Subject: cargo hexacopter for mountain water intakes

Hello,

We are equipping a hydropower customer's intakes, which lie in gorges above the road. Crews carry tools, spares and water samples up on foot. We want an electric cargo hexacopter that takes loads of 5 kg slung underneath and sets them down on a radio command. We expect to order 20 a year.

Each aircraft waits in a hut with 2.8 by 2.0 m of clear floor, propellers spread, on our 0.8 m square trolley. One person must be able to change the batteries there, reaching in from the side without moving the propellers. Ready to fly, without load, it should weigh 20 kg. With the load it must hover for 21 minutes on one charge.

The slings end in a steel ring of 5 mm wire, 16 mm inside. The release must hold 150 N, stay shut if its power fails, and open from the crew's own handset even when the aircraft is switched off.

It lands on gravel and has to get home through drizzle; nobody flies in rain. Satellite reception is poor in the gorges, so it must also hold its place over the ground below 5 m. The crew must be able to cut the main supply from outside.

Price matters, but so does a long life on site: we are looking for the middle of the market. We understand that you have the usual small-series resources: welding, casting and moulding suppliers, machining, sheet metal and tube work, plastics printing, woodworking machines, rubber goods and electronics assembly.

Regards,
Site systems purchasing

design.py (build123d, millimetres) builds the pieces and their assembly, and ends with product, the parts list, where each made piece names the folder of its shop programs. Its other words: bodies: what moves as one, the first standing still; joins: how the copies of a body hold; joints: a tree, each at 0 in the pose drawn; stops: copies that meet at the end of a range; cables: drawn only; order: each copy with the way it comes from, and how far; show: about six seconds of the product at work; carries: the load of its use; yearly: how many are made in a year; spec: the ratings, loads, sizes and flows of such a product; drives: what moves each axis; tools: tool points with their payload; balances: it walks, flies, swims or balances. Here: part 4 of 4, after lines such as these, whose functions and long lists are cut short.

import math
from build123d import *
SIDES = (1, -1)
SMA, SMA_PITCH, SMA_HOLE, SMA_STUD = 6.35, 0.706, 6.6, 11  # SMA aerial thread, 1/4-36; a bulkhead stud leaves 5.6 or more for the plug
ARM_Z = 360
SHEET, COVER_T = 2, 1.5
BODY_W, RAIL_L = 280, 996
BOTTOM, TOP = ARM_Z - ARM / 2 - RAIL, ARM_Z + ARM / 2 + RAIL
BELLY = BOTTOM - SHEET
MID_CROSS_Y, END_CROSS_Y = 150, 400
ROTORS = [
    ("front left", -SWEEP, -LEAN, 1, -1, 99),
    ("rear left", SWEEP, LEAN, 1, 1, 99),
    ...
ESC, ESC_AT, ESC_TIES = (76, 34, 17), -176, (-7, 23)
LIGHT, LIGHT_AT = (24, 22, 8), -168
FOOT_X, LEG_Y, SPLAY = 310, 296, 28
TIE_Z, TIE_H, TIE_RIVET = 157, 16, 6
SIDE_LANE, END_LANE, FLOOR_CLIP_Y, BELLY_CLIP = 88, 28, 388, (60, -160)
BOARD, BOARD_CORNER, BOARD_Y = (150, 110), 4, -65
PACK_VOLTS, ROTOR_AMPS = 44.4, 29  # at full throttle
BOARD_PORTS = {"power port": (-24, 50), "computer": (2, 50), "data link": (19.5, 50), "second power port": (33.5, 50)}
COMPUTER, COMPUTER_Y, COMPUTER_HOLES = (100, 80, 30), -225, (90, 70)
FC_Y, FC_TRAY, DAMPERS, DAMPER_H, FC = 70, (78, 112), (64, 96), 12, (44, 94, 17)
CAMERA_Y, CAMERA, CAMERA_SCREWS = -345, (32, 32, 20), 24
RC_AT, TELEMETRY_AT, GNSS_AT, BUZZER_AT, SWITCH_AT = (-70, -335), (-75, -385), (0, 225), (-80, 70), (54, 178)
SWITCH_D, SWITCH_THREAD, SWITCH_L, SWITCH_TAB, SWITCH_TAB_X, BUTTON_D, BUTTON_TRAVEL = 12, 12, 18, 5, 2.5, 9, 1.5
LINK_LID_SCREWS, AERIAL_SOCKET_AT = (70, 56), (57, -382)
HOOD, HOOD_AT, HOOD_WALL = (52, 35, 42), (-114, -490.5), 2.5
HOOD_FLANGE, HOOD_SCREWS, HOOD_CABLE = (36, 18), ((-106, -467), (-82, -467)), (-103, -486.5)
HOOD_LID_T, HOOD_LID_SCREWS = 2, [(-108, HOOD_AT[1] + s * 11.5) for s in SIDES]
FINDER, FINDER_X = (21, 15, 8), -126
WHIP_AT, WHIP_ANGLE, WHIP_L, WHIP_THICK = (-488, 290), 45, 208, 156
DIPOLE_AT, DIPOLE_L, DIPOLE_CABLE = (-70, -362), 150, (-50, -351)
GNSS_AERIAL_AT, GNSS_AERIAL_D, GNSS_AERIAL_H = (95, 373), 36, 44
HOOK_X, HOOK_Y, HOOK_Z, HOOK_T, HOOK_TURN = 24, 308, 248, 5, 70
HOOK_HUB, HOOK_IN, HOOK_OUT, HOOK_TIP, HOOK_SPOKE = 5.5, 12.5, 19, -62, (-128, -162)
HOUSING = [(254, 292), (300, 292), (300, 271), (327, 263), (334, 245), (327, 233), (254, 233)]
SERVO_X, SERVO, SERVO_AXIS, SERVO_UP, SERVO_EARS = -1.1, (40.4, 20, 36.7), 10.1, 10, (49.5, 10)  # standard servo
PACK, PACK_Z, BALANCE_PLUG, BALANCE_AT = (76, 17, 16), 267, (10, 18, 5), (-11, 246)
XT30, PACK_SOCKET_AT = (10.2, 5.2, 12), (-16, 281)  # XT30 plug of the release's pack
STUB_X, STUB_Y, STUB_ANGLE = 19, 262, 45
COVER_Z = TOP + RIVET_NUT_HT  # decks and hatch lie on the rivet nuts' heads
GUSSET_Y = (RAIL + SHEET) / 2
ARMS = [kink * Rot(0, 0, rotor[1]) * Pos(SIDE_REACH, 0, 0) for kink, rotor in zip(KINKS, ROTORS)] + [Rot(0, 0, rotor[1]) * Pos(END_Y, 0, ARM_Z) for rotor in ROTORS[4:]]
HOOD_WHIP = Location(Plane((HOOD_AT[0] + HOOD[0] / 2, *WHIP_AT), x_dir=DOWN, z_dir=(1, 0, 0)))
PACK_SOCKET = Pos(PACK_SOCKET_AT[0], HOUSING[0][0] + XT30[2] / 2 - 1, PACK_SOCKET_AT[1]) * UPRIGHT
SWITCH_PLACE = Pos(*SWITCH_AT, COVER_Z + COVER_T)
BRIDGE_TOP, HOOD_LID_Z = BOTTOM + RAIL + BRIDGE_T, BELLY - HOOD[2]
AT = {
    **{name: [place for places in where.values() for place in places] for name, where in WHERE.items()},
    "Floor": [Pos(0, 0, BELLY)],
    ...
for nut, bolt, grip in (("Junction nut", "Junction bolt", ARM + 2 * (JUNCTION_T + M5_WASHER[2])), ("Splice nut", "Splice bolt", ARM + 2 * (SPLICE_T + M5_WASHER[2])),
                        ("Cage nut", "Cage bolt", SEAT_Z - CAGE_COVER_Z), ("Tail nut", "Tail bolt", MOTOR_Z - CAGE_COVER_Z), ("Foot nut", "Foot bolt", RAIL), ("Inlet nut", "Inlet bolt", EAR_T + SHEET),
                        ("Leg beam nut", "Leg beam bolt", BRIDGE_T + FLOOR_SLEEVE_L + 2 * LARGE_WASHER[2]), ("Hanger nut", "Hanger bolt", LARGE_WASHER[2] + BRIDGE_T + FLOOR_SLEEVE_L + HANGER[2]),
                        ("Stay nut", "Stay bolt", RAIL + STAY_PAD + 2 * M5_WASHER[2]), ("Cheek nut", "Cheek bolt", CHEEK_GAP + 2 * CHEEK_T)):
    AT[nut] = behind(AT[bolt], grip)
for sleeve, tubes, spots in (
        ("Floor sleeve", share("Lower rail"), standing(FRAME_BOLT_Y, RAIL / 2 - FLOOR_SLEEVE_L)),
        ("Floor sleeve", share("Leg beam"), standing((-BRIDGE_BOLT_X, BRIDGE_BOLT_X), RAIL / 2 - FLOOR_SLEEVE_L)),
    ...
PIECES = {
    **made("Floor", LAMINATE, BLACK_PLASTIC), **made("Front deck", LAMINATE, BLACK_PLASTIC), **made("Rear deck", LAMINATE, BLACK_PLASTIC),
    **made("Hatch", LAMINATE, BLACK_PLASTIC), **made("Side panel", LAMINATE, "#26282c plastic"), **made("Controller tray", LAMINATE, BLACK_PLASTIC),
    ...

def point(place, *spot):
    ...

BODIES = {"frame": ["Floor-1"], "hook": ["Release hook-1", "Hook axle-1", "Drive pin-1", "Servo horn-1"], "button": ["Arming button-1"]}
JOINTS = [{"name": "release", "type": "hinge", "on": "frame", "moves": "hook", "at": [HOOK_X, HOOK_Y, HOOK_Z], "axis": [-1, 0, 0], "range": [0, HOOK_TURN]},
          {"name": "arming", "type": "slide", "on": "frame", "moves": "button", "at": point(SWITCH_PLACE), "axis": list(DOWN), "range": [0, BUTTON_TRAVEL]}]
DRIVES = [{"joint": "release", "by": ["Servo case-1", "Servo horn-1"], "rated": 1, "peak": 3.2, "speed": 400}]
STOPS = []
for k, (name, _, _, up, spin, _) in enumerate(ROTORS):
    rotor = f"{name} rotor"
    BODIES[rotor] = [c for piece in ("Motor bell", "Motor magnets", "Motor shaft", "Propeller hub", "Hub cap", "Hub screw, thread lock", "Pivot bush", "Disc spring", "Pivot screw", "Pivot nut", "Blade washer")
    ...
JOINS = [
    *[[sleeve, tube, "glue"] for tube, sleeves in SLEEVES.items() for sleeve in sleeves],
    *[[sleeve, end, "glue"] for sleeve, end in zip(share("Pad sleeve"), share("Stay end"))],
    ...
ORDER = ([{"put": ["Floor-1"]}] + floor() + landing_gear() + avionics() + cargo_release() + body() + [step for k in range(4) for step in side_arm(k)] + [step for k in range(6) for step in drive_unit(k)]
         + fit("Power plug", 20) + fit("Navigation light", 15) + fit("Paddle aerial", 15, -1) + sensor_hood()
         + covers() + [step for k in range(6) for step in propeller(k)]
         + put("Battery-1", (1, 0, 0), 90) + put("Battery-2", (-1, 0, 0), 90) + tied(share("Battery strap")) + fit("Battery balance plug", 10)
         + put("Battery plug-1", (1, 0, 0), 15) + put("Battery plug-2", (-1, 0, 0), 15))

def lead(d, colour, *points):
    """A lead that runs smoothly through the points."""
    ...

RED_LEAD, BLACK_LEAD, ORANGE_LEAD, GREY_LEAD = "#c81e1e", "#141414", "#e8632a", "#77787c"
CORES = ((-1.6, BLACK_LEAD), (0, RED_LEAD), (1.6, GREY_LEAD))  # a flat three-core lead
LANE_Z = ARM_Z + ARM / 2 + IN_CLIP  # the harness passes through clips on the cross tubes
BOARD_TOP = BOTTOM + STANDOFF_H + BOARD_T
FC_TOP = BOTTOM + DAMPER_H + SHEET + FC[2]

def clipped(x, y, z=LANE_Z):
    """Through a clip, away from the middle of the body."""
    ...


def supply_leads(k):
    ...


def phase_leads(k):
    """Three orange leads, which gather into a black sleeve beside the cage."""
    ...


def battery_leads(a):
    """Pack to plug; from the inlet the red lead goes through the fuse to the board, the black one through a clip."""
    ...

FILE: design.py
def small_leads():
    def port(name):
        x, y = BOARD_PORTS[name]
        return [(x, BOARD_Y + y, BOARD_TOP + z) for z in (0, 16)]

    def socket(x, y):
        return [(x, FC_Y + y, FC_TOP + z) for z in (-3, 10)]

    computer, link, (hx, hy) = COMPUTER_Y + 29, (BODY_W / 2 + SHEET, -352, ARM_Z), HOOD_CABLE
    (rx, ry), (tx, ty), (gx, gy), (bx, by), (ax, ay) = RC_AT, TELEMETRY_AT, GNSS_AT, BUZZER_AT, GNSS_AERIAL_AT
    forward = lambda lane, x: [(lane - END_LANE, -20, LANE_Z + 6), *clipped(lane - END_LANE, -MID_CROSS_Y), (x, -290, 372), (x, -312, 367)]
    (dx, dy), (sx, sy) = DIPOLE_CABLE, SWITCH_AT
    return [
        lead(3, GREY_LEAD, *port("power port"), (-17, 8, 368), *socket(-11, -27)[::-1]),
        lead(3, RED_LEAD, *port("computer"), (0, -40, 374), *clipped(0, -MID_CROSS_Y), (0, -178, 372), (0, computer + 10, 345), (0, computer, 340)),
        lead(3, RED_LEAD, *port("data link"), (12, -40, 374), *clipped(6, -MID_CROSS_Y), (24, -230, 374), (62, -LEG_Y, 370), (104, link[1] + 12, 362), (130, link[1] + 6, ARM_Z), (link[0], link[1] + 6, ARM_Z)),
        lead(3, RED_LEAD, *port("second power port"), (28, 8, 368), *socket(11, -27)[::-1]),
        lead(3, GREY_LEAD, *socket(-6, -27), (-8, 10, 384), *clipped(-8, -MID_CROSS_Y), (-8, -178, 372), (-8, computer + 10, 345), (-8, computer, 340)),
        lead(3, GREY_LEAD, (0, COMPUTER_Y - 29, 340), (0, COMPUTER_Y - 38, 345), (0, -274, 361), (0, -LEG_Y, 369), (0, CAMERA_Y + 8, 358), (0, CAMERA_Y, BOTTOM + CAMERA[2])),
        lead(4, GREY_LEAD, (20, COMPUTER_Y - 29, 340), (21, COMPUTER_Y - 39, 345), (30, -275, 362), (50, -LEG_Y, 369), (100, link[1] + 6, 362), (130, *link[1:]), link),
        lead(2, BLACK_LEAD, *[(*AERIAL_SOCKET_AT, BOTTOM + z) for z in (7, 11)], (66, -377, 340), (100, link[1] - 11, 353), (130, link[1] - 5, ARM_Z), (link[0], link[1] - 5, ARM_Z)),
        *[lead(1.5, colour, *socket(-15 + x, -27), (-20 + x, 20, 384), *forward(6 + x, -58 + x), (rx + x, ry + 3, 345), (rx + x, ry, BOTTOM + 8)) for x, colour in CORES],
        lead(1.5, BLACK_LEAD, (rx + 15, ry, BOTTOM + 5), (dx - 1, ry - 3, BOTTOM + 9), (dx, dy + 4, BOTTOM + 10), (dx, dy, BOTTOM + 4), (dx, dy, BELLY - 3), (dx - 5, dy - 4, BELLY - 8),
             (DIPOLE_AT[0] + 8, DIPOLE_AT[1] + 4, BELLY - 5)),
        lead(2, GREY_LEAD, *socket(-8, -39), (-24, 10, 384), *forward(-1, -80), (tx - 13, ty + 24, 351), (tx - 13, ty + 9, 338), (tx - 13, ty + 8, BOTTOM + 11)),
        lead(2, GREY_LEAD, *socket(-11, -39), (-30, 12, 384), *forward(-6, -90), (-107, -372, 340), (-108, -440, 336), (hx - 2, hy + 12, 335), (hx - 2, hy, BOTTOM + 4), (hx - 2, hy, 311),
             (hx - 9, hy - 6, 301), *[(FINDER_X + 7, HOOD_AT[1] - 4, HOOD_LID_Z + HOOD_LID_T + FINDER[2] + z) for z in (6, 0)]),
        lead(2, BLACK_LEAD, (tx - 20, ty - 14, BOTTOM + 6), (tx - 20, ty - 30, BOTTOM + 7), (hx + 5, hy + 13, BOTTOM + 14), (hx + 2.5, hy, BOTTOM + 4), (hx + 2.5, hy, 311), (hx - 6, WHIP_AT[0], WHIP_AT[1] + 8),
             *[point(HOOD_WHIP, 0, 0, -SMA_STUD - z) for z in (4, 0)]),
        *[lead(1.5, colour, *socket(-10 + x, 27), (-7 + x, 120, LANE_Z - 3), *clipped(-5 + x, MID_CROSS_Y), (-10 + x, gy - 8, 350), (-10 + x, gy, BOTTOM + 12)) for x, colour in CORES],
        lead(2.5, BLACK_LEAD, (gx + 10, gy, BOTTOM + 12), (gx + 10, gy + 2, 342), (20, 262, 366), (44, LEG_Y, 372), (ax - 32, ay - 20, 384),
             *[(ax - x, ay, COVER_Z + COVER_T - SMA_STUD - z) for x, z in ((12, 3), (0, 0))]),
        lead(1.5, RED_LEAD, *socket(-15, 27), (-40, by + 20, 366), (bx + 12, by + 4, 340), (bx + 9, by, BOTTOM + 6)),
        *[lead(1.5, colour, *socket(-6 + s, 39), (2 + s, 124, LANE_Z - 3), *clipped(5 + s, MID_CROSS_Y), (16, sy - s, 374), (sx - 10, sy - s, 366),
               *[point(SWITCH_PLACE, s * SWITCH_TAB_X, 0, -SWITCH_L - SWITCH_TAB - z) for z in (6, 0)]) for s, colour in zip(SIDES, (RED_LEAD, BLACK_LEAD))],
        lead(1.5, BLACK_LEAD, point(ARMS[0], ESC_AT - ESC[0] / 2, -13, 20), point(ARMS[0], ESC_AT - ESC[0] / 2 - 8, -18, 16), point(ARMS[0], -212, -20, 2), point(ARMS[0], -195, -19.5, 0), point(ARMS[0], LIGHT_AT - LIGHT[0] / 2, -19.5, 0)),
        # cargo release: pack to its balance plug and its power plug, socket to receiver, receiver to servo and to both stubs
        lead(3, RED_LEAD, *[(BALANCE_AT[0], HOUSING[0][0] - 3, z) for z in (PACK_Z - PACK[2] / 2 + 1, BALANCE_AT[1] + BALANCE_PLUG[1] / 2 - 1)]),
        *[lead(1.5, colour, (-32 + 2 * s, 244, PACK_Z + PACK[2] / 2), (-31 + 2 * s, 239, 281), (-24, 232 + 2 * s, 282), *[point(PACK_SOCKET, -2.5 * s, 0, 1.5 * XT30[2] + z) for z in (4, 0)])
          for s, colour in zip(SIDES, (RED_LEAD, BLACK_LEAD))],
        *[lead(1.5, colour, *[point(PACK_SOCKET, -2.5 * s, 0, -z) for z in (0, 3)], (-22, 266 - 2 * s, 282), (-26, 267 - 2 * s, 276.3)) for s, colour in zip(SIDES, (RED_LEAD, BLACK_LEAD))],
        lead(1.5, BLACK_LEAD, (-26, 281, 268), (-25.5, 289, 266.5), (-24, 312, 262), (-24, 324, 256), (-24, 324, 249), (-24, HOOK_Y + SERVO_AXIS, HOOK_Z)),
        *[lead(1.2, GREY_LEAD, (-26.5 + 1.5 * s, STUB_Y, 264.3), (-25 + 1.5 * s, STUB_Y, 255 + 2 * s), (-12 + 8 * s, STUB_Y, 248 + 2 * s), point(stub, 0, 0, -9), point(stub, 0, 0, -4)) for s, stub in zip(SIDES, AT["Stub aerial"])],
        # the cord loop on the rear tie
        lead(3, BLACK_LEAD, *[(6 + x, LEG_Y - GUSSET_Y + y, TIE_Z + z) for x, y, z in ((0, 0, -44), (-4, -5, -30), (-2, -4, -8), (0, -3.5, 7), (0, 0, 11), (0, 3.5, 7), (2, 4, -8), (5, 5, -30), (0, 0, -44))]),
    ]


# Rails, each with its source and what it feeds:
# 44.4 V, 175 A peak: two packs, each through its anti-spark plug, 100 A fuse and 8 AWG leads to the power board's shunts; six XT60 outlets and twisted 12 AWG pairs to the 60 A
#   speed controllers (held to 29 A each), whose three orange phases reach the motors; a grey signal lead runs from the flight controller to each.
# Three 5 V rails of 4 A each, from converters on the power board, each behind its own fuse and second surge clamp:
# 5 V A, 1.5 A: to the flight controller's power port with the current and voltage readings; from there to the control receiver,
#   telemetry radio, satellite receiver, range finder, buzzer, arming switch and, on two spare cores of the front left signal lead, the light.
# 5 V B, 2.2 A: to the computer, and on to its camera.
# 5 V C, 1.6 A: to the data link; 3.1 A when it also feeds the flight controller's second power port, should A fail.
# 7.4 V, 4 A at stall: the release's own pack, through its plug and receiver to the servo, which has its own potentiometer.
# The arming switch and the radio's stop command cut the controllers' signals; the battery plugs, pulled from outside, cut the supply.
CABLES = [c for k in range(6) for c in supply_leads(k) + phase_leads(k)] + [c for a in SIDES for c in battery_leads(a)] + small_leads()


def spinning(turns):
    return {f"{rotor[0]} rotor": 360 * turns for rotor in ROTORS}


product = {
    "name": "Cargo hexacopter drone",
    "yearly": 20,
    "pieces": PIECES,
    "bodies": BODIES,
    "joins": JOINS,
    "joints": JOINTS,
    "stops": STOPS,
    "drives": DRIVES,
    "tools": [{"on": "Release hook-1", "at": [HOOK_X, HOOK_Y, HOOK_Z - HOOK_IN], "payload_kg": 5}],
    "balances": True,
    "cables": CABLES,
    "order": ORDER,
    "show": [{"move": spinning(1), "seconds": 1.5}, {"move": spinning(4), "seconds": 2, "steady": True},
             {"move": {**spinning(7), "release": HOOK_TURN}, "seconds": 1.5, "steady": True}, {"move": {**spinning(9), "release": 0}, "seconds": 1.5, "steady": True}],
    "carries": [{"on": ["Release hook-1"], "newtons": 150}],  # three times the payload
    "spec": {"grams": 20000, "volts": PACK_VOLTS, "watts": 3200, "run_hours": 0.35, "use": "vehicle, outdoor", "rpm": 2700},
}
